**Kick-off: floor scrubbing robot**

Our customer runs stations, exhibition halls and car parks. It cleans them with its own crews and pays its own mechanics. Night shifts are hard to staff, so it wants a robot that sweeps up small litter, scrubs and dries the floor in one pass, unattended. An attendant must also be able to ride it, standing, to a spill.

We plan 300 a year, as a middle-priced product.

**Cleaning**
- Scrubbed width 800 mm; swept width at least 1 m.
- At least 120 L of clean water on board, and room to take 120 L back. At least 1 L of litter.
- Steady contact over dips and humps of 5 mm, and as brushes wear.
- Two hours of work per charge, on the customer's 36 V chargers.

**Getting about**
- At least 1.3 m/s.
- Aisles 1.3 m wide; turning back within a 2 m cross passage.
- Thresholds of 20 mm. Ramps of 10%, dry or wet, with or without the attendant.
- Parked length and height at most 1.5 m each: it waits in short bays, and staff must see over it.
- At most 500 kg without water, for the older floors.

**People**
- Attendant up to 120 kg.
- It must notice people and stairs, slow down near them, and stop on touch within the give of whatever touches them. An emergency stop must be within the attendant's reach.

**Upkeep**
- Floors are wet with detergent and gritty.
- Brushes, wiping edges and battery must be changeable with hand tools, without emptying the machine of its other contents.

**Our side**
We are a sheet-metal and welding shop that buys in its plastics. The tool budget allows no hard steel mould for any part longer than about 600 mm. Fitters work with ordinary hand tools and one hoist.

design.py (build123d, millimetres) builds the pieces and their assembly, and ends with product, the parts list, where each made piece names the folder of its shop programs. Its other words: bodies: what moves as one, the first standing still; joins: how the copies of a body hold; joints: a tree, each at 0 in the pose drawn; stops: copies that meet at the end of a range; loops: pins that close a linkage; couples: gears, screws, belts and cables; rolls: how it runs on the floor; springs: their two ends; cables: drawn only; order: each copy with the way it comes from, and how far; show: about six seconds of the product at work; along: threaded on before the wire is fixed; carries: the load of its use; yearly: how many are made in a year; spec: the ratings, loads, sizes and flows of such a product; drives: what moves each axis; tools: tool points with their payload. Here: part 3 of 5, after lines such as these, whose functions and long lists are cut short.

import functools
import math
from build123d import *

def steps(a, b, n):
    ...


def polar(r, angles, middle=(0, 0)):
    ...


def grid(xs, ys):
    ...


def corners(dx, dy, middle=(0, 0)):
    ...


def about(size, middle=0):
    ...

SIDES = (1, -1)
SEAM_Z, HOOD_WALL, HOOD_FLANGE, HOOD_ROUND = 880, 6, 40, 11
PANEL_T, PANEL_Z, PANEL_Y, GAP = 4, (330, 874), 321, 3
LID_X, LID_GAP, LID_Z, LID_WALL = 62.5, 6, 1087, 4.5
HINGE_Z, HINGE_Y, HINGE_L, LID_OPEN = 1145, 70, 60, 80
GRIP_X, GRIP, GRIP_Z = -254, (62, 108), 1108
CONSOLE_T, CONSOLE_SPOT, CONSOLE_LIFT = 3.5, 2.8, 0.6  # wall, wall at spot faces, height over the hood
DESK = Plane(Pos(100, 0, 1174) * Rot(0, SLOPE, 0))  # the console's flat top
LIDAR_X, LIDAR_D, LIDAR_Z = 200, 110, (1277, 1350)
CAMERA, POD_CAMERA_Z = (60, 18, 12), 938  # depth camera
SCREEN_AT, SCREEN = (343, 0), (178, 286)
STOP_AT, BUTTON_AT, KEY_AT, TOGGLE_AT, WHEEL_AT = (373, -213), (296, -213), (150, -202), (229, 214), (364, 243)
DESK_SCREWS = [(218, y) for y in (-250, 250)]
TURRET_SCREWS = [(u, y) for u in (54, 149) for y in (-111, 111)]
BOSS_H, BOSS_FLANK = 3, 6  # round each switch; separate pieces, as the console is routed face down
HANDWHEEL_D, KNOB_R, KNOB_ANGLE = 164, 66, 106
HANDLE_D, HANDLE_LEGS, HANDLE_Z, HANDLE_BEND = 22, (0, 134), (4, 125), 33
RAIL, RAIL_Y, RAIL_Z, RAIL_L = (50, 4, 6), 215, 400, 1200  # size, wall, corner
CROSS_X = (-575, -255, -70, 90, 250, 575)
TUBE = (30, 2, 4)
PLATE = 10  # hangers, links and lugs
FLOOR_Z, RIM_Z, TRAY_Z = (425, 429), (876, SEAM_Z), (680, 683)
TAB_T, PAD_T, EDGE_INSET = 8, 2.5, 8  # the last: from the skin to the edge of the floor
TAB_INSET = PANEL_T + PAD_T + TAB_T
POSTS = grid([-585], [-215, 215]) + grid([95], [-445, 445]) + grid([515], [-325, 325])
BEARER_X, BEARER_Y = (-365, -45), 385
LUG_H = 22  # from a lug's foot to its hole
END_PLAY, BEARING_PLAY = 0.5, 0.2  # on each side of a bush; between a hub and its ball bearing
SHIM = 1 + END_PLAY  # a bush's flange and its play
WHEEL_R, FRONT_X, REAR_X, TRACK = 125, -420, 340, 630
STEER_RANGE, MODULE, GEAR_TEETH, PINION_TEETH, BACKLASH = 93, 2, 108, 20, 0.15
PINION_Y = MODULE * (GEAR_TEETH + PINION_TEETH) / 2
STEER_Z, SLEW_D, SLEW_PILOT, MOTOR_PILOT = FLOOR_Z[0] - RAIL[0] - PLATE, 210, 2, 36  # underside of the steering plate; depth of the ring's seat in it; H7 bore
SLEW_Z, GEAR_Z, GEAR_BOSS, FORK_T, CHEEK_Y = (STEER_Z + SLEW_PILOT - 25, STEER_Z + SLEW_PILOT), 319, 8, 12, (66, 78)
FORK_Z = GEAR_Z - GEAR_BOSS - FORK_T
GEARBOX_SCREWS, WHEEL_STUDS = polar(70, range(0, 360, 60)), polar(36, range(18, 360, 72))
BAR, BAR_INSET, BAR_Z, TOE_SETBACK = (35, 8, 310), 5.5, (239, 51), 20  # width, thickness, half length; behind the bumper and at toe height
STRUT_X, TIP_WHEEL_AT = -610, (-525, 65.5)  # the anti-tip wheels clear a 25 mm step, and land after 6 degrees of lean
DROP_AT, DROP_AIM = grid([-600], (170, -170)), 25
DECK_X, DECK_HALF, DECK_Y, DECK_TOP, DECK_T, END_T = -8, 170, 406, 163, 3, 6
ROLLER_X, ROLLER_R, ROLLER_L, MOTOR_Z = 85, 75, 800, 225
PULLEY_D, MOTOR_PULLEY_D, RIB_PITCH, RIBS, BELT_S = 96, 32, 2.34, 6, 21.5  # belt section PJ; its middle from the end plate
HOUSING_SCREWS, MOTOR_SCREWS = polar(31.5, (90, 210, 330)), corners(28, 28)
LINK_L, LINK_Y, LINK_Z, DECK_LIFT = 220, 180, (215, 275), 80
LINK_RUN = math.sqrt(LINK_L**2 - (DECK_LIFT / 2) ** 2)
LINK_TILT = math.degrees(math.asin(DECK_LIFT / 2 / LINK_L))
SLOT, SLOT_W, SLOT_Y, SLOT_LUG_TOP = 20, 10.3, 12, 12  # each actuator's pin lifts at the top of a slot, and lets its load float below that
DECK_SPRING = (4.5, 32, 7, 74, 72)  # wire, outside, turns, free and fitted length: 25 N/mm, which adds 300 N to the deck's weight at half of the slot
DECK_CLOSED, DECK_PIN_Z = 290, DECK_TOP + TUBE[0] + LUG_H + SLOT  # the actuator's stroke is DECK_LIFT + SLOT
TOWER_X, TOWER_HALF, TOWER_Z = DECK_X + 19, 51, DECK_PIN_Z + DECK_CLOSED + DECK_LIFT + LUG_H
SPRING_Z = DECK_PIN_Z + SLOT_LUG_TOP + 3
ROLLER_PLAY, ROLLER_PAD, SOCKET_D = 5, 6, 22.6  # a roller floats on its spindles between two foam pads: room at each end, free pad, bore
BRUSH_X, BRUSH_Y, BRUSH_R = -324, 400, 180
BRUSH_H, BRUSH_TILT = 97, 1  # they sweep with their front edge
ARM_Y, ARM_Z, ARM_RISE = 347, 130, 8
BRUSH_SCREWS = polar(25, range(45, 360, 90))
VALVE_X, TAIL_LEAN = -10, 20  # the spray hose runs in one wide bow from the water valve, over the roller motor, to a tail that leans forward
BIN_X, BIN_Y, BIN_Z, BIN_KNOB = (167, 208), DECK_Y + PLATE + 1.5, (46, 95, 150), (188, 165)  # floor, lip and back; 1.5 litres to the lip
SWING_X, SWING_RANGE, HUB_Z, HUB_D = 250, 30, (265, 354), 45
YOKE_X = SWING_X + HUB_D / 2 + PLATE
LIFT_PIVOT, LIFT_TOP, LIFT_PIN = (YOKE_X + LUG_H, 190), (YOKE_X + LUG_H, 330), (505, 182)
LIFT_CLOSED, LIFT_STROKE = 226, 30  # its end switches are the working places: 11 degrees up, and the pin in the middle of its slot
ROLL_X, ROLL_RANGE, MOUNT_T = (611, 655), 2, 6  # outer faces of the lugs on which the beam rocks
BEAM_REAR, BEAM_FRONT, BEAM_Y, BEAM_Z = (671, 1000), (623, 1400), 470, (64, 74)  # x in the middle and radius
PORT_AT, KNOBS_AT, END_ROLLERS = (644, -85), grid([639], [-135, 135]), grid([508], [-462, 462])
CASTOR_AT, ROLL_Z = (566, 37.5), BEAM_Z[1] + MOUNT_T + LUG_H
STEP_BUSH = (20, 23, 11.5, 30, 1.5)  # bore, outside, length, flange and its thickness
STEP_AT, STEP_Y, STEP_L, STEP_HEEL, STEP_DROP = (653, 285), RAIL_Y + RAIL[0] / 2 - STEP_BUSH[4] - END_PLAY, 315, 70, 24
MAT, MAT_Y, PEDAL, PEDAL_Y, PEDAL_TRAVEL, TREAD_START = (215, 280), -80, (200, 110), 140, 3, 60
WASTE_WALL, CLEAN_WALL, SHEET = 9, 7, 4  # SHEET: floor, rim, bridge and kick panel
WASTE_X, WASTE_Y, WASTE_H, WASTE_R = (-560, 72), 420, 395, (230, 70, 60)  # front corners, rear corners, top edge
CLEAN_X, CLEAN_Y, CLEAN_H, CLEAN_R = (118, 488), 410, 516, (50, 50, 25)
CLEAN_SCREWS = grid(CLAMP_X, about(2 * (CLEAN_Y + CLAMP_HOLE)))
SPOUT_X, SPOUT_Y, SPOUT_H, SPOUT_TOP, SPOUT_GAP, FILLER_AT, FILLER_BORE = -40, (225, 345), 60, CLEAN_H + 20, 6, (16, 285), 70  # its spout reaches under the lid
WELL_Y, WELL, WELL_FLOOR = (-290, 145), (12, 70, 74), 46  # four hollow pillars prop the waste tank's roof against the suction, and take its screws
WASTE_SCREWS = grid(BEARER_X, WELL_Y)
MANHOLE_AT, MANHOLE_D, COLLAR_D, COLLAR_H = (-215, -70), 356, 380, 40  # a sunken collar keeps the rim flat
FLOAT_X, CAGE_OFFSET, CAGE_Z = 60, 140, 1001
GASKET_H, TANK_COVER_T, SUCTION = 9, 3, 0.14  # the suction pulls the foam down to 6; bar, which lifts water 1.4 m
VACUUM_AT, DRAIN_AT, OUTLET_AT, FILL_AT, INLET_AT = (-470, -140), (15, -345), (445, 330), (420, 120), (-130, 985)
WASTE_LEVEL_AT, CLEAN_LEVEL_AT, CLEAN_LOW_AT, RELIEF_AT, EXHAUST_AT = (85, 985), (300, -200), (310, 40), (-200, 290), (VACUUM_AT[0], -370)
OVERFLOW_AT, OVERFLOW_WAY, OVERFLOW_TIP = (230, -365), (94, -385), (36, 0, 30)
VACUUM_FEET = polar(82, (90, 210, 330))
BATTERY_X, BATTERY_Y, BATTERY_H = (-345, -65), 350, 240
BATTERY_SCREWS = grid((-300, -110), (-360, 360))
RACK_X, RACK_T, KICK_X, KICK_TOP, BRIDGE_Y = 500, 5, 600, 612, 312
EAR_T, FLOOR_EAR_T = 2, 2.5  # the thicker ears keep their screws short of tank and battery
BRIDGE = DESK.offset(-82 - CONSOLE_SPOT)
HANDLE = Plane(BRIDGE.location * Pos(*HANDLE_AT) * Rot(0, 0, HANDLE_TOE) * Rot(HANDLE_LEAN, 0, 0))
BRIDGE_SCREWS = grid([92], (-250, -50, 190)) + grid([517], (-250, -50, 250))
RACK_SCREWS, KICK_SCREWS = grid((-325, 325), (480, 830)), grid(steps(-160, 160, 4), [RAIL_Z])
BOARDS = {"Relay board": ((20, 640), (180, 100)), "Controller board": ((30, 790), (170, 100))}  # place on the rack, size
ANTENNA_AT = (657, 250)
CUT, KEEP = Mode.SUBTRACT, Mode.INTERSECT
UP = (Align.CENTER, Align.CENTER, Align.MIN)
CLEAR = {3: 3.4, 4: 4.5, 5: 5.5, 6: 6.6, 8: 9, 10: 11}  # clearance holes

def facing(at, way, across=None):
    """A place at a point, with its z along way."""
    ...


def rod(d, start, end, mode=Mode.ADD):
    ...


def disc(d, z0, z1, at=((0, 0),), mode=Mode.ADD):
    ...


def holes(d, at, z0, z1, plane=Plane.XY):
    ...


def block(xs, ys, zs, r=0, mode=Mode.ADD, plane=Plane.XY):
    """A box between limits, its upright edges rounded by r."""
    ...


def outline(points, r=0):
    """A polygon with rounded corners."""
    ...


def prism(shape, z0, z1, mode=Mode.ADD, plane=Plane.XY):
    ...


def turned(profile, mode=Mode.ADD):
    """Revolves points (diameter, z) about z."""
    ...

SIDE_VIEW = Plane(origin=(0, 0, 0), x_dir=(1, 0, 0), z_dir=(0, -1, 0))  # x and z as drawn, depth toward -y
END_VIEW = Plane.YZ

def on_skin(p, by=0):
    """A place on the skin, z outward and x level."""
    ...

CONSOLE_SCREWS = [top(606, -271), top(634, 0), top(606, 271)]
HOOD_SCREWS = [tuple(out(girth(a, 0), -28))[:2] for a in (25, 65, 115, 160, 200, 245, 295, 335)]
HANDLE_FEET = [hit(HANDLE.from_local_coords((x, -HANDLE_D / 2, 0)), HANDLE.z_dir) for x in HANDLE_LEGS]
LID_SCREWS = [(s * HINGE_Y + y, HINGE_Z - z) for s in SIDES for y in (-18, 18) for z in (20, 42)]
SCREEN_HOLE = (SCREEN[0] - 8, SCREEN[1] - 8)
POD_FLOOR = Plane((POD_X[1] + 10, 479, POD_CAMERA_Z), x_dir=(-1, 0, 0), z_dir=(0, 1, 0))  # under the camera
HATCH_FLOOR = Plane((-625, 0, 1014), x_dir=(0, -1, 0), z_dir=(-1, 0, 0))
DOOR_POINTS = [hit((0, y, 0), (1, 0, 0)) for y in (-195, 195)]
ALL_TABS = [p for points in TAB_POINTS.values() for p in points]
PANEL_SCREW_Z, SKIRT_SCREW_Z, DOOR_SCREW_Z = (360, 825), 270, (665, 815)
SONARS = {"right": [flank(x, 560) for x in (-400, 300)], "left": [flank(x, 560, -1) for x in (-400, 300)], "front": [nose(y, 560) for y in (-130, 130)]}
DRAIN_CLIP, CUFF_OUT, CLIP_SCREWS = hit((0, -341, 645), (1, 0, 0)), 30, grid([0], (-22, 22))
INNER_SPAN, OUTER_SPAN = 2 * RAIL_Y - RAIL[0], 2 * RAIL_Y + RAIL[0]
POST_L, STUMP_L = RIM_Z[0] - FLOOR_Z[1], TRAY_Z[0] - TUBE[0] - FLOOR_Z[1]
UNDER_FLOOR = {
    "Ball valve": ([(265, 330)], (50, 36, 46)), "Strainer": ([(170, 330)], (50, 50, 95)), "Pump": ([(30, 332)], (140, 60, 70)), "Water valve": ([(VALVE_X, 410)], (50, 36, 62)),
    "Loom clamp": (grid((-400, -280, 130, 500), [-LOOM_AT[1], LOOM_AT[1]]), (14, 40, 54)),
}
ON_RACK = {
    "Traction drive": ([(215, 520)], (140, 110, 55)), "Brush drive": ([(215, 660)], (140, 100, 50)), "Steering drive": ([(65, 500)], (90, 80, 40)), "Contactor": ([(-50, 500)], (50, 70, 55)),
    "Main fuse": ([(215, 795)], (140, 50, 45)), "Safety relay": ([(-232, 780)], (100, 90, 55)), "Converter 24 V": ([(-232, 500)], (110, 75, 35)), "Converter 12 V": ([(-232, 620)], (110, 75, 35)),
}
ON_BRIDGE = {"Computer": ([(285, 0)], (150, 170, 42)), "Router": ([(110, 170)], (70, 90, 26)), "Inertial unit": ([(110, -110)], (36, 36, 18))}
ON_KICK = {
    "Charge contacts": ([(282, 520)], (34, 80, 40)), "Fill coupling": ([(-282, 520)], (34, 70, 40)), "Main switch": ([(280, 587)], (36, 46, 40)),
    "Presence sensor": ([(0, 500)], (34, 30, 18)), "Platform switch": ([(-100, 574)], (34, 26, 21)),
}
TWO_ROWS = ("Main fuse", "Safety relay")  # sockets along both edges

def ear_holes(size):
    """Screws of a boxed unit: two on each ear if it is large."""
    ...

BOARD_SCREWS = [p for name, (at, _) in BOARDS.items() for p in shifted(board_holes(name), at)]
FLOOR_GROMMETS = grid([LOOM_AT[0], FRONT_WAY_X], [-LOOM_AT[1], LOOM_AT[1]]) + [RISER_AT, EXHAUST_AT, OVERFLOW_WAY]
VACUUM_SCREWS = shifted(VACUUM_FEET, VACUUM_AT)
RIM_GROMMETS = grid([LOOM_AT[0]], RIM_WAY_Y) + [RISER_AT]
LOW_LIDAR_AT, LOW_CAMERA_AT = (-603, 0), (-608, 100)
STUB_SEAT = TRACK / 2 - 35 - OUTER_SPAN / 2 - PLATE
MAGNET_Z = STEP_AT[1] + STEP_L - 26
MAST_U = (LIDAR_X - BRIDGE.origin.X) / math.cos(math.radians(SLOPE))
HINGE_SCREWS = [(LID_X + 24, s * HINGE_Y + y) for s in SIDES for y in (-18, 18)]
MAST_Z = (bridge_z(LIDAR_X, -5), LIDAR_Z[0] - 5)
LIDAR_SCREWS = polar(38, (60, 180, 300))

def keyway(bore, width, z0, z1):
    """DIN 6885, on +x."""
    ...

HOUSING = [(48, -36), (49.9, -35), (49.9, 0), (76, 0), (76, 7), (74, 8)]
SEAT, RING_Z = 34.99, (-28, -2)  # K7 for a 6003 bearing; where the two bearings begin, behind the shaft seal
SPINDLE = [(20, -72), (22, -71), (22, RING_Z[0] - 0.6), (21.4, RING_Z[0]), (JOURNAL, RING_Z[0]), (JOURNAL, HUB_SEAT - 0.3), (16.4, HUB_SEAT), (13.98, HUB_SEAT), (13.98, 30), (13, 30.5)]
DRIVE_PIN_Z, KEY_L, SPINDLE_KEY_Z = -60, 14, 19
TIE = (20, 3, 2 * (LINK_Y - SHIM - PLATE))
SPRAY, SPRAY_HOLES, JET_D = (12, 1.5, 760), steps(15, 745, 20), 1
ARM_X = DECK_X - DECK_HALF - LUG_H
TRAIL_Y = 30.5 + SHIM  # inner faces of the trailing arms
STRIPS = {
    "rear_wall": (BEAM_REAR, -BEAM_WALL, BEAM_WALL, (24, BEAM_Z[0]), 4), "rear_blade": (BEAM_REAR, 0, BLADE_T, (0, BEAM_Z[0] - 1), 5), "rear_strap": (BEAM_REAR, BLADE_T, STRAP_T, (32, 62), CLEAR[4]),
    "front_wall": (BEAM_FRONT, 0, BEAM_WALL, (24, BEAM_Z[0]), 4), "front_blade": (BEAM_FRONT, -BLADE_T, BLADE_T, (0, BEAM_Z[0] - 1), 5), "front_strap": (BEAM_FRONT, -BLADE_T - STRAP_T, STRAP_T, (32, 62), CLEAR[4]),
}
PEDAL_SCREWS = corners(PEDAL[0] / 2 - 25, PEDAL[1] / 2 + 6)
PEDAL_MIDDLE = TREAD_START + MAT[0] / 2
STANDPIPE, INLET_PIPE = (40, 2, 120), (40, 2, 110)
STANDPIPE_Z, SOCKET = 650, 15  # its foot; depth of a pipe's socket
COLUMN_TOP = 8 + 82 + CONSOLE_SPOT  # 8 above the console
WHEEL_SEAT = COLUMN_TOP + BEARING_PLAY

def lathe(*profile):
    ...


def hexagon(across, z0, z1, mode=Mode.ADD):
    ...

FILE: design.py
def make_drive_rim():
    with BuildPart() as rim:
        turned([(50, -40), (210, -40), (210, 40), (196, 40), (196, -30), (50, -30)])
        holes(CLEAR[10], WHEEL_STUDS, -40, -30)
    return rim.part


def tread(bore, z0, z1):
    with BuildPart() as tyre:
        disc(2 * WHEEL_R, z0, z1)
        fillet(tyre.edges().filter_by(GeomType.CIRCLE), 6)
        holes(bore, [(0, 0)], z0, z1)
    return tyre.part


def make_drive_tyre():
    return tread(210, -40, 40)


def make_rear_tyre():
    return tread(224, 5, 65)


def make_rear_centre():
    with BuildPart() as centre:
        turned([(52, 0.5), (62, 0.5), (62, 31), (209, 31), (209, 5), (224, 5), (224, 65), (209, 65), (209, 39), (62, 39), (62, 69.5), (52, 69.5), (52, 54.5), (48, 54.5), (48, 15.5), (52, 15.5)])
        with Locations((0, 0, 35)), PolarLocations(68, 6):
            Box(76, 6, 42)
    return centre.part


def make_rear_bearings():
    return lathe((25, 0), (32, 0), (32, 0.6), (51.9, 0.6), (51.9, 15.4), (30, 15.4), (30, 54.6), (51.9, 54.6), (51.9, 69.4), (32, 69.4), (32, 70), (25, 70))


def make_actuator():
    """The rear pin lies along y; the rod points to +z."""
    with BuildPart() as case:
        block((-60, 22), about(44), (14, 44), 21)
        block(about(20), about(20), (0, 14))
        rod(20, (0, -10, 0), (0, 10, 0))
        rod(10.2, (0, -10, 0), (0, 10, 0), CUT)
        disc(34, 44, 102, [(-38, 0)])
        disc(33, 44, 172)
        disc(36, 172, 186)  # wiper
        holes(20.1, [(0, 0)], 42, 186)
    return case.part


def make_actuator_rod(closed):
    with BuildPart() as ram:
        turned([(0, 44), (20, 44), (20, closed + 8), (16, closed + 10), (0, closed + 10)])
        rod(10.2, (0, -10, closed), (0, 10, closed), CUT)
    return ram.part


def make_roller():
    """Driven at +z, by a cross pin in a slotted socket."""
    half = ROLLER_L / 2
    with BuildPart() as roller:
        disc(2 * ROLLER_R, -half, half)
        with PolarLocations(ROLLER_R, 14, start_angle=90 / 7):
            Box(56, 9, ROLLER_L, mode=CUT)  # between the rows of bristles
        for s, plates in ((1, END_T), (-1, 2 * END_T)):
            floor = DECK_Y + plates + SPINDLE[0][1] - ROLLER_PLAY
            rod(56, (0, 0, s * half), (0, 0, s * 370), CUT)
            rod(SOCKET_D, (0, 0, s * half), (0, 0, s * floor), CUT)
            block(about(6.4), about(42), sorted((s * (floor + 6), s * 371)), mode=CUT)
    return roller.part


def make_roller_motor():
    with BuildPart() as motor:
        turned([(17.1, -3), (30, -3), (30, -6), (100, -6), (100, -22), (96, -22), (96, -190), (100, -190), (100, -212), (92, -216), (0, -216), (0, -30.1), (26.1, -30.1), (26.1, -19.9), (17.1, -19.9)])
        holes(6, MOTOR_SCREWS, -20, -6)
    return motor.part


def make_roller_motor_shaft():
    with BuildPart() as output:
        turned([(0, -30), (26, -30), (26, -20), (17, -20), (17, 11), (11.98, 11), (11.98, 30.5), (5, 30.5), (5, 19), (0, 19)])
        block((3, 7.5), about(4), (13, 29))  # key
    return output.part


def make_drive_belt():
    """Its ribs are left off."""
    big, small, span = PULLEY_D / 2, MOTOR_PULLEY_D / 2, MOTOR_Z - ROLLER_R
    lean = math.degrees(math.asin((big - small) / span))
    with BuildPart() as belt:
        for grow, mode in ((2, Mode.ADD), (0, CUT)):
            with BuildSketch(Plane.XY.offset(BELT_S)):
                with BuildLine():
                    low = ThreePointArc(*polar(big + grow, (lean, -90, 180 - lean)))
                    high = ThreePointArc(*polar(small + grow, (lean, 90, 180 - lean), (0, span)))
                    Line(low @ 0, high @ 0)
                    Line(low @ 1, high @ 1)
                make_face()
            extrude(amount=RIBS * RIB_PITCH / 2, both=True, mode=mode)
    return belt.part


def make_brush_motor():
    with BuildPart() as motor:
        turned([(18.1, -3), (25.9, -3), (25.9, 0), (70, 0), (70, 62), (64, 62), (64, 160), (56, 166), (0, 166), (0, 24.1), (26.1, 24.1), (26.1, 13.9), (18.1, 13.9)])
        holes(5, BRUSH_SCREWS, 0, 10)
    return motor.part


def make_brush_shaft():
    with BuildPart() as output:
        turned([(0, 24), (26, 24), (26, 14), (18, 14), (18, -13), (13.98, -13), (13.98, -40), (5, -40), (5, -28), (0, -28)])
        block((4, 9), about(5), (-38, -16))  # key
    return output.part


def make_side_brush():
    with BuildPart() as brush:
        turned([(14, 55), (14, 84), (36, 84), (44, 68), (190, 66), (196, 56), (2 * BRUSH_R, 4), (2 * BRUSH_R, 0), (290, 0), (150, 55)])
        keyway(14, 5, 55, 84)
    return brush.part


def make_small_wheel(d):
    with BuildPart() as wheel:
        disc(d, 0.3, 24.7)
        fillet(wheel.edges().filter_by(GeomType.CIRCLE), 4)
        holes(12.1, [(0, 0)], 0, 25)
    return wheel.part


def make_elbow():
    with BuildPart() as elbow:
        for d, mode in ((46, Mode.ADD), (36, CUT)):
            with BuildLine() as path:
                FilletPolyline((0, 0, 0), (0, 0, 44), (-50, 0, 44), radius=24)
            with BuildSketch():
                Circle(d / 2)
            sweep(path=path.line, mode=mode)
    return elbow.part


def make_hose_cuff():
    return lathe((38, -20), (48, -20), (48, 12), (41, 12), (41, 0), (38, 0))


def make_hose_tail():
    """An elbow, whose hose comes from +y."""
    with BuildPart() as tail:
        turned([(0, -6), (9, -6), (9, 0), (SPRAY[0], 0), (SPRAY[0], 14), (0, 14)])
        rod(9, (0, 0, 8), (0, 24, 8))
        rod(10, (0, 17, 8), (0, 20, 8))
        holes(6.5, [(0, 0)], -6, 12)
        rod(6, (0, 0, 8), (0, 24, 8), CUT)
    return tail.part


def make_plug():
    return lathe((0, -10), (8.5, -10), (9.8, -8), (9.8, 0), (12, 0), (12, 3), (0, 3))


def make_magnet():
    return lathe((0, -10), (6, -10), (6, 0), (25, 0), (25, 25), (0, 25))


def make_battery():
    with BuildPart() as pack:
        block(BATTERY_X, about(2 * BATTERY_Y), (0, BATTERY_H), 8)
        block((BATTERY_X[0] + 25, BATTERY_X[1] - 25), about(2 * BATTERY_Y + 42), (0, 4))
        holes(CLEAR[8], BATTERY_SCREWS, 0, 4)
        for x, d in ((-240, 22), (-170, 22), (-205, 14)):
            rod(d, (x, BATTERY_Y, 190), (x, BATTERY_Y + 14, 190))  # two poles and the data socket
        for s in SIDES:
            block(about(130, sum(BATTERY_X) / 2), about(72, s * BATTERY_Y), (110, 122), 12)  # handles, to lift it in and to draw it out
            block(about(106, sum(BATTERY_X) / 2), about(24, s * (BATTERY_Y + 12)), (110, 122), 4, CUT)
    return pack.part


def make_vacuum_motor():
    with BuildPart() as motor:
        turned([(0, 0), (184, 0), (184, 4), (104, 4), (104, 76), (145, 80), (145, 178), (135, 186), (56, 186), (56, 224), (48, 224), (48, 150), (0, 150)])
        rod(40, (0, -50, 100), (0, -100, 100))  # exhaust
        rod(36, (0, -60, 100), (0, -100, 100), CUT)
        holes(CLEAR[6], VACUUM_FEET, 0, 4)
    return motor.part


def make_buffer():
    return lathe((0, -10), (6, -10), (6, 0), (20, 0), (20, 15), (6, 15), (6, 7), (0, 7))


def make_grommet(hole):
    lip, neck, bore = hole + 6, hole + 1, hole - 5
    return lathe((bore, -2), (lip, -2), (lip, 0), (neck, 0), (neck, 4), (neck + 1, 4), (hole - 2, 7), (bore, 7))


def make_pipe_seal():
    return lathe((38.4, -3), (56, -3), (56, 0), (49, 0), (49, 12), (38.4, 12))


def make_relief_valve():
    """It lets air in at 14 kPa; a hose full of water asks 10."""
    return lathe((0, -4), (34, -4), (34, -5), (48, -5), (48, -3), (40, -3), (40, 35), (0, 35))


def make_drain_spigot():
    return lathe((22, 0), (44, 0), (44, 3), (28, 3), (28, 42), (29.5, 42), (27, 48), (22, 48))


def make_water_fitting():
    return lathe((10, 0), (32, 0), (32, 3), (20, 3), (20, 28), (12.2, 28), (12.2, 12), (10, 12))


def make_level_switch():
    return lathe((0, -70), (18, -70), (18, -35), (8, -35), (8, -12), (20, -12), (20, 0), (30, 0), (30, 6), (12, 6), (12, 14), (0, 14))


def make_side_switch():
    """For an upright wall: its float swings on a cross pin, and is drawn level."""
    with BuildPart() as switch:
        turned([(0, -26), (12, -26), (12, -12), (20, -12), (20, 0), (30, 0), (30, 6), (12, 6), (12, 14), (0, 14)])
        block(about(4), about(8), (-38, -26))
        rod(4, (-7, 0, -31), (7, 0, -31))
        disc(17, -75, -36)
    return switch.part


def make_filler_neck():
    return lathe((FILLER_BORE, 0), (88, 0), (88, 4), (77, 4), (77, 72), (80, 72), (80, 90), (FILLER_BORE, 90))


def make_filler_cap():
    with BuildPart() as cap:
        turned([(80, 74), (90, 74), (90, 93), (86, 95), (0, 95), (0, 90), (80, 90)])
        block(about(70), about(8), (95, 107), 3)  # grip
    return cap.part


def make_overflow_elbow():
    """Its hose goes on at +x."""
    with BuildPart() as elbow:
        disc(38, 0, 3)
        disc(25, 3, OVERFLOW_TIP[2] + 14)
        rod(23, (0, 0, OVERFLOW_TIP[2]), OVERFLOW_TIP)
        holes(19, [(0, 0)], 0, OVERFLOW_TIP[2] + 11)
        rod(18, (0, 0, OVERFLOW_TIP[2]), OVERFLOW_TIP, CUT)
    return elbow.part


def make_tank_gasket():
    with BuildPart() as gasket:
        disc(COLLAR_D + 48, 0, GASKET_H)
        disc(COLLAR_D + 1, -24, 0)
        holes(COLLAR_D - 8, [(0, 0)], -24, GASKET_H)
    return gasket.part


def make_offset_bend():
    """It brings the float under the manhole."""
    high = CAGE_Z + 2 * SOCKET - STANDPIPE_Z - STANDPIPE[2]
    with BuildPart() as bend:
        disc(STANDPIPE[0] + 6, 0, SOCKET + 4)
        for d, mode in ((STANDPIPE[0], Mode.ADD), (STANDPIPE[0] - 2 * STANDPIPE[1], CUT)):
            with BuildLine() as path:
                FilletPolyline((0, 0, 0), (0, 0, 55), (CAGE_OFFSET, 0, 55 + CAGE_OFFSET), (CAGE_OFFSET, 0, high), radius=45)
            with BuildSketch():
                Circle(d / 2)
            sweep(path=path.line, mode=mode)
        holes(STANDPIPE[0] + 0.1, [(0, 0)], 0, SOCKET)
    return bend.part


def make_float_cage():
    """The ball rises in its cage and shuts the way to the standpipe. It pulls off its rubber seal for rinsing."""
    with BuildPart() as cage:
        block((-30, FLOAT_X + 30), about(60), (SOCKET, 50), 28)
        disc(56, 0, SOCKET)
        disc(56, -75, SOCKET, [(FLOAT_X, 0)])
        block((-27, FLOAT_X + 27), about(54), (18, 47), 25, CUT)
        holes(34, [(0, 0), (FLOAT_X, 0)], SOCKET, 18)
        holes(48, [(0, 0)], 0, SOCKET)
        holes(50, [(FLOAT_X, 0)], -72, SOCKET)
        with Locations((FLOAT_X, 0, -30)), PolarLocations(26, 8):
            Box(10, 12, 70, mode=CUT)  # the mesh in these windows is left off
    return cage.part


def make_float():
    with BuildPart() as ball:
        Sphere(21)
    return ball.part


def make_basket():
    """It slides onto the inlet pipe, where a rubber seal keeps it, and is pulled off to be emptied."""
    with BuildPart() as basket:
        block((-120, 0), about(120), (-95, 30), 15)
        block((-118.5, -1.5), about(117), (-93.5, 30), 13.5, CUT)
        disc(8, -96, -90, grid(steps(-100, -20, 4), steps(-40, 40, 4)), CUT)
        rod(56, (-2, 0, 0), (32, 0, 0))
        rod(INLET_PIPE[0] + 0.4, (-3, 0, 0), (20, 0, 0), CUT)
        rod(48, (20, 0, 0), (32, 0, 0), CUT)
    return basket.part


def make_drain_cap():
    return lathe((28, -50), (38, -50), (42, -30), (42, 10), (46, 10), (46, 36), (40, 40), (0, 40), (0, 30), (34, 30), (34, -20), (28, -30))


BALL_Z = -75


def make_drain_valve():
    """At the hose's end, under the cap: the hose is aimed before any water runs."""
    with BuildPart() as valve:
        turned([(22, -125), (27, -125), (29.5, -119), (28, -119), (28, -100), (44, -100), (44, -50), (28.8, -50), (28.8, -32), (22, -32)])
        with Locations((0, 0, BALL_Z)):
            Sphere(17.05, mode=CUT)
        rod(8.1, (0, 0, BALL_Z), (23, 0, BALL_Z), CUT)
    return valve.part


def make_drain_tap():
    """Ball, stem and wing handle, drawn shut."""
    with BuildPart() as tap:
        Sphere(17)
        rod(8, (0, 0, 0), (30, 0, 0))
        rod(22, (0, -20, 0), (0, 20, 0), CUT)
        block((24, 36), about(40), about(6), 3)
    return tap.part


PEDAL_HINGE = (PEDAL[0] / 2 - 10, 0, 8)


def make_pedal_base():
    with BuildPart() as base:
        block(about(PEDAL[0]), about(PEDAL[1] + 24), (0, EAR_T), 6)
        block(about(PEDAL[0] - 30, -12), about(PEDAL[1] - 30), (0, 6), 4)  # spring, sensor and switch
        for s in SIDES:
            block(about(14, PEDAL_HINGE[0]), about(4, s * (PEDAL[1] / 2 + 2.2)), (0, 13))
        rod(4, (PEDAL_HINGE[0], -PEDAL[1] / 2 - 1, PEDAL_HINGE[2]), (PEDAL_HINGE[0], PEDAL[1] / 2 + 1, PEDAL_HINGE[2]))
        holes(CLEAR[4], PEDAL_SCREWS, 0, EAR_T)
    return base.part


def make_pedal_treadle():
    """About its hinge."""
    with BuildPart() as treadle:
        block((12 - PEDAL[0], 0), about(PEDAL[1]), (-2, 2), 5)
        rod(9, (0, -PEDAL[1] / 2, 0), (0, PEDAL[1] / 2, 0))
        rod(4.1, (0, -PEDAL[1] / 2, 0), (0, PEDAL[1] / 2, 0), CUT)
        with Locations((-PEDAL[0] / 2, 0, 2)), GridLocations(16, 1, 10, 1):
            Box(6, PEDAL[1] - 16, 2, mode=CUT)  # tread
    return treadle.part


def make_drop_sensor():
    """It hangs behind the slot over the bumper, and looks forward and down."""
    with BuildPart() as sensor:
        block(about(18), about(58), (-3, 0), 4)
        prism(outline([(14, 0), (-18, 0), (-18, -30), (-18 + 26 * math.tan(math.radians(DROP_AIM)), -56), (14, -56)]), -14, 14, plane=SIDE_VIEW)
        with Locations(Pos(-18, 0, -30) * Rot(0, -DROP_AIM, 0) * Pos(0, 0, -12)):
            Box(2, 18, 10, mode=CUT)  # window
        holes(CLEAR[5], [(0, -22), (0, 22)], -3, 0)
    return sensor.part


def make_boxed(units, name):
    """A unit on two ears, with what sets it apart."""
    w, h, high = size = units[name][1]
    ear = FLOOR_EAR_T if name in UNDER_FLOOR else EAR_T
    with BuildPart() as unit:
        block(about(w + 28), about(h), (0, ear), 3)
        if name in ("Pump", "Ball valve", "Water valve"):
            block(about(w), about(h - 8), (0, 16), 3)
            rod(min(h, 36) if name != "Pump" else h, (-w / 2, 0, high - h / 2 if name == "Pump" else 22), (w / 2, 0, high - h / 2 if name == "Pump" else 22))
            if name == "Pump":
                block((w / 2 - 40, w / 2), about(h), (0, high), 6)  # head
            elif name == "Ball valve":
                block((-8, 45), about(12), (38, high), 3)  # lever
            else:
                disc(30, 30, high)  # coil
        elif name == "Strainer":
            block(about(w), about(h), (0, 32), 6)
            disc(w - 6, 32, high)
        elif name == "Fill coupling":
            block(about(w), about(w), (0, 32), 6)
            disc(w - 6, 32, high)
            rod(28, (0, 0, 17), (0, h / 2, 17))  # coil
        elif name == "Main switch":
            block(about(w), about(h), (0, 24), 6)
            disc(w - 4, 24, 29)
            block(about(8), about(h - 8), (29, high), 3)  # handle
        elif name == "Loom clamp":
            block(about(w), about(h), (0, high))
            block(about(w), about(h - 6), (15, high - 5), mode=CUT)  # its rubber insert is left off
        else:
            block(about(w), about(h), (0, high), 3)
            if "drive" in name or "Converter" in name or name == "Computer":
                with Locations((0, 0, high)), GridLocations(10, 1, w // 10 - 1, 1):
                    Box(5, h, 16, mode=CUT)  # fins
            for s in SIDES if name in TWO_ROWS else [1] * (high > 24):
                block(about(w - 16), about(8, s * (h / 2 - 4)), (6, 18), mode=CUT)  # keyed sockets
        holes(CLEAR[4], ear_holes(size), 0, ear)
    return unit.part


def make_camera():
    with BuildPart() as camera:
        block(about(CAMERA[0]), about(CAMERA[1]), (0, CAMERA[2]), 2)
        holes(8, grid((-20, 0, 20), [0]), CAMERA[2] - 1, CAMERA[2])
        holes(3, grid((-22, 22), [0]), 0, 6)
    return camera.part


def make_sonar():
    return lathe((0, -28), (16, -28), (18, -24), (18, 0), (22, 0), (22, 1.5), (16, 2), (0, 2))


def make_low_lidar():
    with BuildPart() as lidar:
        block(about(56), about(92), (0, 3), 5)
        block(about(56), about(60), (0, 40), 8)
        turned([(0, 40), (50, 40), (46, 66), (0, 66)])
        holes(CLEAR[5], [(0, -38), (0, 38)], 0, 3)
    return lidar.part


def make_lidar_base():
    with BuildPart() as base:
        disc(LIDAR_D, 0, 22)
        holes(5, LIDAR_SCREWS, 0, 10)
    return base.part


def make_lidar_window():
    return lathe((0, 22), (LIDAR_D - 2, 22), (LIDAR_D - 2, 58), (0, 58))


def make_lidar_cap():
    high = LIDAR_Z[1] - LIDAR_Z[0]
    return lathe((0, 58), (LIDAR_D + 2, 58), (LIDAR_D + 2, high - 2), (LIDAR_D - 2, high), (0, high))


def make_antenna():
    with BuildPart() as antenna:
        block(about(16), about(42), (0, 14), 6)
        fillet(antenna.edges().group_by(Axis.Z)[-1], 4)
        disc(4, -SHEET, 0)
    return antenna.part


def make_screen():
    with BuildPart() as screen:
        block(about(SCREEN[0] + 10), about(SCREEN[1] + 10), (0, 6), 3)
        block(about(SCREEN_HOLE[0] - 2), about(SCREEN_HOLE[1] - 2), (-24, 0), 6)
    return screen.part

def make_switch(d, bezel, high, deep):
    """Barrel and contact block of a panel switch; the panel's front is z = 0."""
    with BuildPart() as body:
        turned([(0, -deep), (d - 1.5, -deep), (d - 1.5, -16), (d, -16), (d, 0), (bezel, 0), (bezel, high - 1), (bezel - 2, high), (0.7 * d, high), (0.7 * d, high - 2), (0, high - 2)])
        for x, y in corners(0.18 * d, 0.18 * d):
            block(about(0.8, x), about(2.8, y), (-deep - 7, -deep))
    return body.part


def make_switch_nut(d):
    with BuildPart() as nut:
        hexagon(d + 4, -3, 0)
        holes(d, [(0, 0)], -3, 0)
    return nut.part


def make_stop_head():
    return lathe((0, 10), (15.3, 10), (15.3, 17), (46, 19), (46, 28), (40, 32), (24, 33), (22, 32), (0, 32))


def make_button_cap():
    return lathe((0, 1), (15.3, 1), (15.3, 3.5), (0, 4))


def make_key_barrel():
    with BuildPart() as barrel:
        disc(13.2, 2, 5)
        block(about(1.6), about(8), (3, 5), mode=CUT)
    return barrel.part


def make_toggle_lever():
    with BuildPart() as lever:
        disc(8.3, 6, 8)
        with Locations(Pos(0, 0, 7.5) * Rot(-12, 0, 0)):
            Cone(2, 3, 17, align=UP)
    return lever.part


def make_handwheel_encoder():
    with BuildPart() as case:
        block(about(12), about(98), (0, EAR_T), 3)
        disc(44, 0, 24)
        holes(24, [(0, 0)], 0, 3.5)
        holes(16.1, [(0, 0)], 0, 21)
        holes(CLEAR[4], [(0, -42), (0, 42)], 0, EAR_T)
    return case.part


def make_hinge_base():
    with BuildPart() as leaf:
        block((3.3, 34), about(HINGE_L), (-3, -1))
        for y0, y1 in ((-HINGE_L / 2, -15.1), (15.1, HINGE_L / 2)):
            rod(6, (0, y0, 0), (0, y1, 0))
            block((0, 4), (y0, y1), (-3, -1))
        rod(3.5, (0, -16, 0), (0, 16, 0))
        holes(CLEAR[5], [(x - LID_X, y - HINGE_Y) for x, y in HINGE_SCREWS[:2]], -3, 0)
    return leaf.part


def make_hinge_leaf():
    with BuildPart() as leaf:
        block((-3, -1), about(HINGE_L), (-50, -4.4))
        block((-3, -1), about(30), (-5, 0))
        rod(6, (0, -15, 0), (0, 15, 0))
        with Locations(Rot(0, -LID_OPEN, 0)):
            Box(4.6, 30, 2, align=(Align.MIN, Align.CENTER, Align.CENTER))  # stop
        rod(3.5, (0, -15, 0), (0, 15, 0), CUT)
        holes(CLEAR[5], [(y - HINGE_Y, z - HINGE_Z) for y, z in LID_SCREWS[:4]], -3, 0, END_VIEW)
    return leaf.part


# ======== Where the copies stand

X, Y, Z = Vector(1, 0, 0), Vector(0, 1, 0), Vector(0, 0, 1)
HERE, OVER = Location(), Rot(180, 0, 0)


def side_at(x, y, z):
    """For a plate drawn in the side view, which reaches from y toward -y."""
    return Pos(x, y, z) * SIDE_VIEW.location


def end_at(x, y=0, z=0):
    return Pos(x, y, z) * END_VIEW.location


def pair(x, inner, z, turn=0):
    """A plate on each side, from inner outward."""
    return [side_at(x, y, z) * Rot(0, 0, turn) for y in (inner + PLATE, -inner)]


def across(x, y, z, s=1):
    """With its z along +y, or along -y."""
    return facing((x, y, z), Y * s, X * -s)


def on(place, points, z=0, flip=False):
    place = place.location if isinstance(place, Plane) else place
    return [place * Pos(x, y, z) * (OVER if flip else HERE) for x, y in points]


def behind(places, *more):
    """The same further places from each of several."""
    return [p * m for p in places for m in more]


def lift(z):
    return Pos(0, 0, z)


def actuator(rear, front, closed):
    """Case and rod between two pins, given as x and z."""
    way = Vector(front[0] - rear[0], 0, front[1] - rear[1])
    case = facing((rear[0], 0, rear[1]), way, Y.cross(way))
    return case, case * lift(way.length - closed)


STEER = Pos(FRONT_X, 0, 0)
PINION = STEER * Pos(0, PINION_Y, FLOOR_Z[0] - RAIL[0])
MESHED = Rot(0, 0, 180 / PINION_TEETH)
HUB = across(FRONT_X, 0, WHEEL_R)
REAR_HUBS = [across(REAR_X, s * (TRACK / 2 - 35), WHEEL_R, s) for s in SIDES]
ENDS = [Pos(DECK_X, 0, 0) * Rot(0, 0, a) for a in (0, 180)]
DRIVEN = behind(ENDS, across(-ROLLER_X, DECK_Y + END_T, ROLLER_R))
IDLING = behind(ENDS[::-1], across(ROLLER_X, DECK_Y + 2 * END_T, ROLLER_R))
SPINDLES = DRIVEN + IDLING
MOTORS = behind(DRIVEN, Pos(0, MOTOR_Z - ROLLER_R, 0))
BRUSHES = [Pos(BRUSH_X - BRUSH_R, s * BRUSH_Y, 0) * Rot(0, -BRUSH_TILT, 0) * Pos(BRUSH_R, 0, BRUSH_H) for s in SIDES]
DECK_PINS = (DECK_X, TOWER_Z - LUG_H), (DECK_X, DECK_PIN_Z)
ACTUATORS = [actuator(*DECK_PINS, DECK_CLOSED), actuator(LIFT_TOP, LIFT_PIN, LIFT_CLOSED)]
FRAME_LINK_Z = [z + DECK_LIFT / 2 for z in LINK_Z]
PIVOTS = (
    [across(x, s * LINK_Y, z, -s) for x, zs in ((LINK_RUN, FRAME_LINK_Z), (0, LINK_Z)) for z in zs for s in SIDES]
    + [across(ARM_X, s * ARM_Y, ARM_Z, s) for s in SIDES]
    + [across(LIFT_PIVOT[0], s * (TRAIL_Y - SHIM), LIFT_PIVOT[1], s) for s in SIDES]
    + [facing((x, 0, ROLL_Z), X * -s) for x, s in zip(ROLL_X, SIDES)]
)
STEP_PIVOTS = [across(STEP_AT[0], s * OUTER_SPAN / 2, STEP_AT[1], -s) for s in SIDES]  # on the hangers' inner faces
FIXED_PINS, SLOT_PINS, SLOT_PIN_L = (DECK_PINS[0], LIFT_TOP), (DECK_PINS[1], LIFT_PIN), 2 * (SLOT_Y + PLATE + END_PLAY)
ARCS = {"rear": Pos(BEAM_REAR[0] - BEAM_REAR[1], 0, 0), "front": Pos(BEAM_FRONT[0] - BEAM_FRONT[1], 0, 0)}
SMALL_WHEELS = [across(CASTOR_AT[0], s * (TRAIL_Y + PLATE), CASTOR_AT[1], s) for s in SIDES] + on(HERE, END_ROLLERS, BEAM_Z[1])
SMALL_WHEELS += [across(TIP_WHEEL_AT[0], s * (OUTER_SPAN / 2 + PLATE), TIP_WHEEL_AT[1], s) for s in SIDES]
RACK, KICK, UNDER = end_at(RACK_X), end_at(KICK_X + SHEET), lift(FLOOR_Z[0])
COLUMN_AT = BRIDGE.location * Pos(*WHEEL_AT)
HANDWHEEL_AT = COLUMN_AT * Rot(0, 0, KNOB_ANGLE)
HINGES = [Pos(LID_X, s * HINGE_Y, HINGE_Z) for s in SIDES]
PANEL_FIXINGS = [(p, z) for p in ALL_TABS for z in (*PANEL_SCREW_Z, SKIRT_SCREW_Z)]
LOW_BRACKET, TOE_BAR = Pos(*LOW_CAMERA_AT, STEER_Z), Pos(TOE_SETBACK, 0, BAR_Z[1])
CAMERAS = [HATCH_FLOOR.location, POD_FLOOR.location, facing(POD_FLOOR.origin - Y * 2 * POD_FLOOR.origin.Y, -Y, X), LOW_BRACKET * facing((-14, 0, -53), -X, Y)]
INLET = facing((WASTE_X[1], *INLET_AT), -X)
WASTE_TOP, VACUUM = TRAY_Z[1] + WASTE_H, Pos(*VACUUM_AT, FLOOR_Z[1] + 15)
RELIEF, SPRAY_AT = Pos(*RELIEF_AT, WASTE_TOP) * OVER, (DECK_X - DECK_HALF - SPRAY[0] / 2, 60)
CLIP, CAGE = on_skin(DRAIN_CLIP), Pos(VACUUM_AT[0] + CAGE_OFFSET, VACUUM_AT[1], CAGE_Z)
CUFF, FILLER = CLIP * facing((0, 0, CUFF_OUT), Y, X), Pos(*FILLER_AT, FLOOR_Z[1] + SPOUT_TOP)
OVERFLOW = facing((*OVERFLOW_AT, FLOOR_Z[1] + CLEAN_H), Z, Vector(*OVERFLOW_WAY) - Vector(*OVERFLOW_AT))
TREAD = facing((STEP_AT[0] - STEP_DROP, 0, STEP_AT[1]), -X, Z)
PEDAL_AT = TREAD * Pos(PEDAL_MIDDLE, PEDAL_Y)
SONAR_PLACES = [on_skin(p) for points in SONARS.values() for p in points]
SWITCHES = {"Stop": (STOP_AT, 22, 30, 12, 45), "Button": (BUTTON_AT, 22, 25, 3, 30), "Key": (KEY_AT, 19, 22, 4, 30), "Toggle": (TOGGLE_AT, 12, 18, 8, 28)}  # place, thread, bezel, height, depth
BOXED = {name: (units, place, flip) for units, place, flip in ((UNDER_FLOOR, UNDER, True), (ON_RACK, RACK, False), (ON_BRIDGE, BRIDGE, False), (ON_KICK, KICK, False)) for name in units}

AT = {
    # covers
    **{name: [HERE] for name in ("Hood", "Lid", "Light strip", "Hatch", "Right cover", "Left cover", "Turret", "Right panel", "Left panel", "Front panel", "Right skirt", "Left skirt", "Bumper", "Rear door", "Bump strip")},
    "Console": [DESK.location], "Bezel": on(DESK, [SCREEN_AT]), "Screen": on(DESK, [SCREEN_AT]),
    "Lid grip": [Pos(GRIP_X, 0, GRIP_Z)], "Hinge base": HINGES, "Hinge leaf": HINGES,
    "Rivet nut": on(HERE, HOOD_SCREWS, SEAM_Z) + on(end_at(LID_X - LID_GAP / 2), LID_SCREWS, 0, True),
    "Cover pad": [Pos(0, 0, z) * on_skin(p, -PANEL_T - PAD_T) for p, z in PANEL_FIXINGS],
    "Door pad": [Pos(0, 0, z) * on_skin(p, -PANEL_T - PAD_T) for p in DOOR_POINTS for z in DOOR_SCREW_Z],
    "Console pad": [on_skin(p, -0.1) for p in CONSOLE_SCREWS],
    # frame
    "Base plate": [UNDER], "Rim plate": [lift(RIM_Z[0])], "Tray": [lift(TRAY_Z[0])],
    "Weld nut M6": on(UNDER, VACUUM_SCREWS, 0, True) + on(HERE, BRIDGE_SCREWS, RIM_Z[0], True),
    "Weld nut M8": on(UNDER, BATTERY_SCREWS + CLEAN_SCREWS, 0, True) + on(HERE, WASTE_SCREWS, TRAY_Z[0] - TUBE[0], True),
    "Rail": [facing((0, s * RAIL_Y, RAIL_Z), X, Y) for s in SIDES],
    "Nose strut": pair(0, OUTER_SPAN / 2, 0), "Bumper bar": [lift(BAR_Z[0]), TOE_BAR], "Toe edge": [TOE_BAR],
    "Cross member": [across(x, 0, RAIL_Z) for x in CROSS_X[:-1]], "Rear member": [facing((CROSS_X[-1], 0, RAIL_Z), Y, X)],
    "Axle beam": [across(REAR_X, 0, WHEEL_R)], "Axle hanger": pair(REAR_X, OUTER_SPAN / 2, WHEEL_R), "Stub axle": behind(REAR_HUBS, lift(-STUB_SEAT)),
    "Post": on(HERE, POSTS[:4], FLOOR_Z[1] + POST_L / 2), "Rack post": on(HERE, POSTS[4:], FLOOR_Z[1] + POST_L / 2),
    "Stump": on(HERE, grid(BEARER_X, (-BEARER_Y, BEARER_Y)), FLOOR_Z[1] + STUMP_L / 2),
    "Bearer": [facing((x, 0, TRAY_Z[0] - TUBE[0] / 2), Y, -Z) for x in BEARER_X],
    "Short bar": [across(POSTS[0][0] + TUBE[0], 0, TRAY_Z[0] - TUBE[0] / 2), across(595, 0, STEP_AT[1] + STEP_DROP + TUBE[0] / 2)],
    "Upper tab": [lift(RIM_Z[1]) * on_skin(p, -TAB_INSET) for p in ALL_TABS], "Lower tab": [lift(FLOOR_Z[1]) * on_skin(p, -TAB_INSET) for p in ALL_TABS],
    "Door tab": [lift(RIM_Z[1]) * on_skin(p, -TAB_INSET) for p in DOOR_POINTS],
    "Steering plate": [STEER * lift(STEER_Z)], "Link hanger": pair(LINK_RUN, LINK_Y, FRAME_LINK_Z[0]), "Step hanger": pair(STEP_AT[0], OUTER_SPAN / 2, STEP_AT[1]),
    "Tower": [Pos(TOWER_X, 0, FLOOR_Z[1]) * Rot(0, 0, a) for a in (0, 180)], "Swing plate": [Pos(SWING_X, 0, 363)], "Swing post": [Pos(SWING_X, 0, HUB_Z[1] + 1) * OVER],
    "Clevis lug": [p for (x, z), turn in zip(FIXED_PINS, (180, -90)) for p in pair(x, 10.5, z, turn)], "Slot lug": [p for x, z in SLOT_PINS for p in pair(x, SLOT_Y, z)],
    "Pivot lug": pair(ARM_X, ARM_Y - PLATE, ARM_Z, 90) + pair(LIFT_PIVOT[0], TRAIL_Y - SHIM - PLATE, LIFT_PIVOT[1], -90) + [end_at(x, 0, ROLL_Z) for x in (ROLL_X[0], ROLL_X[1] - PLATE)],
    "Rack": [end_at(RACK_X - RACK_T)], "Rack nut": on(RACK, RACK_SCREWS, -RACK_T, True), "Kick panel": [end_at(KICK_X)], "Sill": [lift(KICK_TOP)],
    "Bridge": [HERE], "Hinge bracket": [HERE], "Handle plate": [HANDLE.location * side_at(0, PLATE, 0)],
    "Mast foot": on(BRIDGE, [(MAST_U, 0)]), "Mast": [Pos(LIDAR_X, 0, MAST_Z[0])], "Mast head": [Pos(LIDAR_X, 0, MAST_Z[1])], "Camera bracket": [LOW_BRACKET],
    # steering and wheels
    "Slewing ring outer": [STEER * lift(SLEW_Z[0])], "Slewing ring inner": [STEER * lift(SLEW_Z[0])], "Steering gear": [STEER * lift(GEAR_Z)],
    "Steering motor": [PINION], "Steering shaft": [PINION * MESHED], "Pinion": [PINION * MESHED * lift(-56)], "Pinion set screw": [PINION * MESHED * facing((0, 16, -27), Y)],
    "Gear guard": [STEER * lift(STEER_Z) * Rot(0, 0, a) for a in (0, 180)],
    "Fork top": [STEER * lift(FORK_Z)], "Fork cheek": [side_at(FRONT_X, CHEEK_Y[1], WHEEL_R)], "Gusset": [end_at(FRONT_X + x, CHEEK_Y[1], FORK_Z) for x in (-62, 52)],
    "Gearbox": [HUB], "Gearbox output": [HUB], "Drive rim": [HUB], "Drive tyre": [HUB],
    "Traction motor": [HUB * lift(CHEEK_Y[1] + 10)], "Brake": [HUB * lift(CHEEK_Y[1] + 92)], "Wheel encoder": [HUB * lift(CHEEK_Y[1] + 122)],
    "Rear centre": REAR_HUBS, "Rear tyre": REAR_HUBS, "Rear bearings": REAR_HUBS,
    "Axle washer": behind(REAR_HUBS, lift(70)) + [Pos(SWING_X, 0, HUB_Z[0] - 2.3) * OVER] + behind(STEP_PIVOTS, lift(-PLATE) * OVER),
    # deck
    "Deck": ENDS[:1], "Deck beam": [across(DECK_X, 0, DECK_TOP + TUBE[0] / 2)], "End plate": behind(ENDS, side_at(0, DECK_Y + END_T, 0)), "Idler plate": behind(IDLING, Rot(0, 180, 0)), "Belt guard": behind(ENDS, Pos(0, DECK_Y + END_T, 0)),
    "Bearing housing": SPINDLES, "Spindle": SPINDLES, "Idler sleeve": IDLING, "Roller pulley": DRIVEN, "Drive belt": DRIVEN,
    "Inner ring": behind(SPINDLES, *map(lift, RING_Z)) + behind([COLUMN_AT], HERE, lift(COLUMN_TOP - 10)),
    "Ring spacer": SPINDLES, "Shaft seal": behind(SPINDLES, lift(HOUSING[0][1])), "Roller pad": behind(SPINDLES, lift(SPINDLE[0][1] - ROLLER_PAD)),
    "Key": behind(DRIVEN, lift(SPINDLE_KEY_Z)) + [HANDWHEEL_AT * lift(WHEEL_SEAT + 10)],
    "Drive pin": behind(SPINDLES, facing((0, -20, DRIVE_PIN_Z), Y)), "Roller": behind(DRIVEN, lift(-DECK_Y - END_T)),
    "Roller motor": MOTORS, "Roller motor shaft": MOTORS, "Motor pulley": MOTORS,
    "End washer": behind(SPINDLES + MOTORS, lift(32)) + behind(BRUSHES, lift(-42) * OVER) + [HANDWHEEL_AT * lift(WHEEL_SEAT + 21)],
    "Deck cheek": pair(0, LINK_Y, DECK_TOP), "Link": [p for z in LINK_Z for p in pair(0, LINK_Y - SHIM - PLATE, z, LINK_TILT)],
    "Link tie": [across(LINK_RUN / 2, -TIE[2] / 2, z + DECK_LIFT / 4) for z in LINK_Z],
    "Pivot bush": behind(PIVOTS, lift(END_PLAY)), "Step bush": behind(STEP_PIVOTS, lift(END_PLAY)),
    "Step boss": behind(STEP_PIVOTS, lift(END_PLAY + STEP_BUSH[4] + 4)), "Step axle": [across(STEP_AT[0], 0, STEP_AT[1])],
    "Pivot screw": PIVOTS, "Pivot nut": behind(PIVOTS + SMALL_WHEELS, lift(-PLATE) * OVER),
    **{name: [place] for name, place in zip(("Actuator", "Actuator rod", "Squeegee actuator", "Squeegee rod"), sum(ACTUATORS, ()))},
    "Actuator pin": [across(x, -19.5, z) for x, z in FIXED_PINS], "Slot pin": [across(x, -SLOT_PIN_L / 2, z) for x, z in SLOT_PINS],
    "Pin nut": [across(x, -20.5, z, -1) for x, z in FIXED_PINS] + [across(x, -SLOT_PIN_L / 2, z, -1) for x, z in SLOT_PINS],
    "Spring washer": [Pos(DECK_X, 0, DECK_PIN_Z + SLOT_LUG_TOP)], "Deck spring": [Pos(DECK_X, 0, SPRING_Z)], "Clamp collar": [Pos(DECK_X, 0, SPRING_Z + DECK_SPRING[4])],
    "Spray bar": [facing((SPRAY_AT[0], -SPRAY[2] / 2, SPRAY_AT[1]), Y, -Z)],
    **{name: [across(SPRAY_AT[0], s * SPRAY[2] / 2, SPRAY_AT[1], s) * Rot(0, 0, -lean)] for name, s, lean in (("Hose tail", 1, TAIL_LEAN), ("Spray plug", -1, 0))},
    "Brush arm": pair(ARM_X, ARM_Y + SHIM, ARM_Z), "Brush plate": behind(BRUSHES, lift(-5)), "Brush motor": BRUSHES, "Brush shaft": BRUSHES, "Side brush": behind(BRUSHES, lift(-BRUSH_H)),
    "Bin hanger": pair(0, DECK_Y, 0), "Bin": [HERE], "Bin knob": [across(BIN_KNOB[0], -BIN_Y, BIN_KNOB[1], -1)],
    # squeegee and platform
    "Swing hub": [Pos(SWING_X, 0, HUB_Z[0])], "Swing bush": [Pos(SWING_X, 0, HUB_Z[0] - 2), Pos(SWING_X, 0, HUB_Z[1] + 1) * OVER], "Yoke": [end_at(YOKE_X - PLATE)],
    "Trailing arm": pair(LIFT_PIVOT[0], TRAIL_Y, LIFT_PIVOT[1]), "Arm bridge": [Pos(LIFT_PIN[0], 0, LIFT_PIN[1] - SLOT - LUG_H - PLATE)],
    "Roll plate": [end_at(x, 0, ROLL_Z) for x in (ROLL_X[0] - SHIM - PLATE, ROLL_X[1] + SHIM)],
    "Beam mount": [lift(BEAM_Z[1])], "Beam top": [lift(BEAM_Z[0])], "Beam knob": on(HERE, KNOBS_AT, BEAM_Z[1] + MOUNT_T),
    **{name.replace("_", " ").capitalize(): [ARCS[name.split("_")[0]]] for name in STRIPS},
    "Port": on(HERE, [PORT_AT], BEAM_Z[1]), "Elbow": on(HERE, [PORT_AT], BEAM_Z[1] + 2),
    "Castor": SMALL_WHEELS[:2] + SMALL_WHEELS[4:], "End roller": SMALL_WHEELS[2:4], "Wheel pin": SMALL_WHEELS,
    "Platform": [Pos(STEP_AT[0], 0, STEP_AT[1])], "Mat": [TREAD * Pos(TREAD_START, MAT_Y)],
    "Pedal base": [PEDAL_AT], "Pedal treadle": [PEDAL_AT * Pos(PEDAL_HINGE) * Rot(0, PEDAL_TRAVEL, 0)],
    "Magnet": on(KICK, [(0, MAGNET_Z)]), "Magnet nut": on(KICK, [(0, MAGNET_Z)], -SHEET, True),
    # water and air
    "Waste tank": [lift(TRAY_Z[1])], "Clean tank": [lift(FLOOR_Z[1])], "Tank gasket": [Pos(*MANHOLE_AT, WASTE_TOP)], "Tank cover": [Pos(*MANHOLE_AT, LID_Z - TANK_COVER_T)], "Relief valve": [RELIEF],
    "Tank washer": on(HERE, WASTE_SCREWS, TRAY_Z[1] + WELL_FLOOR),
    "Tank clamp": [Pos(x, math.copysign(CLEAN_Y, y), FLOOR_Z[1]) * Rot(0, 0, 180 * (y < 0)) for x, y in CLEAN_SCREWS],
    "Pipe seal": [Pos(*VACUUM_AT, TRAY_Z[1]), INLET, RELIEF, VACUUM * lift(224) * OVER, CAGE, facing((32, *INLET_AT), -X)],
    "Standpipe": [Pos(*VACUUM_AT, STANDPIPE_Z)], "Offset bend": [Pos(*VACUUM_AT, STANDPIPE_Z + STANDPIPE[2] - SOCKET)], "Inlet pipe": [INLET * lift(-28)],
    "Hose cuff": [INLET * lift(-28) * OVER, VACUUM * facing((0, -100, 100), -Y)],
    "Float cage": [CAGE], "Float": [CAGE * Pos(FLOAT_X, 0, -51)], "Basket": [Pos(0, *INLET_AT)],
    "Drain spigot": on(HERE, [DRAIN_AT], TRAY_Z[1], True), "Water fitting": on(HERE, [OUTLET_AT], FLOOR_Z[1], True) + on(HERE, [FILL_AT], FLOOR_Z[1] + CLEAN_H),
    "Filler neck": [FILLER], "Filler cap": [FILLER], "Overflow elbow": [OVERFLOW], "Level switch": [Pos(*CLEAN_LEVEL_AT, FLOOR_Z[1] + CLEAN_H)],
    "Side switch": [facing((WASTE_X[1], *WASTE_LEVEL_AT), X, Y), facing((CLEAN_LOW_AT[0], -CLEAN_Y, FLOOR_Z[1] + CLEAN_LOW_AT[1]), -Y, X)],
    "Vacuum motor": [VACUUM], "Vacuum buffer": on(HERE, VACUUM_SCREWS, FLOOR_Z[1]),
    "Cover nut": on(DESK, TURRET_SCREWS, -CONSOLE_SPOT, True) + on(CLIP, CLIP_SCREWS, -PANEL_T, True), "Drain clip": [CLIP],
    "Drain cap": [CUFF], "Drain valve": [CUFF], "Drain tap": [CUFF * lift(BALL_Z)],
    # electrics and controls
    "Battery": [lift(FLOOR_Z[1])], "Grommet": on(HERE, FLOOR_GROMMETS, FLOOR_Z[1], True) + on(HERE, RIM_GROMMETS, RIM_Z[1], True),
    "Hose grommet": on(HERE, [OVERFLOW_WAY], RIM_Z[1], True),
    **{name: on(place, units[name][0], 0, flip) for name, (units, place, flip) in BOXED.items()},
    **{name: on(RACK, [at], 10) for name, (at, _) in BOARDS.items()}, "Board standoff": on(RACK, BOARD_SCREWS),
    "Camera": CAMERAS, "Sonar": SONAR_PLACES, "Sonar nut": behind(SONAR_PLACES, lift(-PANEL_T)),
    "Low lidar": on(HERE, [LOW_LIDAR_AT], STEER_Z, True), "Drop sensor": on(HERE, DROP_AT, STEER_Z),
    **{name: [Pos(LIDAR_X, 0, LIDAR_Z[0])] for name in ("Lidar base", "Lidar window", "Lidar cap")}, "Antenna": on(HERE, [ANTENNA_AT], SEAM_Z),
    **{f"{name} {part}": on(DESK, [sizes[0]], -CONSOLE_SPOT if part == "nut" else BOSS_H) for name, sizes in SWITCHES.items() for part in ("switch", "head", "nut")},
    "Button boss": on(DESK, [STOP_AT, BUTTON_AT]), "Key boss": on(DESK, [KEY_AT]), "Toggle boss": on(DESK, [TOGGLE_AT]),
    "Console standoff": on(BRIDGE, DESK_SCREWS), "Column": [COLUMN_AT], "Handwheel shaft": [HANDWHEEL_AT], "Friction ring": [COLUMN_AT * lift(COLUMN_TOP)],
    "Handwheel": [HANDWHEEL_AT * lift(WHEEL_SEAT)], "Knob": [HANDWHEEL_AT * Pos(KNOB_R, 0, WHEEL_SEAT + 44)],
    "Handwheel encoder": [COLUMN_AT * lift(-SHEET) * OVER], "Encoder hub": [COLUMN_AT * lift(-SHEET - 20.9)],
    "Grab handle": on(HANDLE, [(0, -HANDLE_D / 2)]), "Handle sleeve": [facing(foot, HANDLE.z_dir) * lift(-13) for foot in HANDLE_FEET],
}
AT["Outer ring"] = AT["Inner ring"]
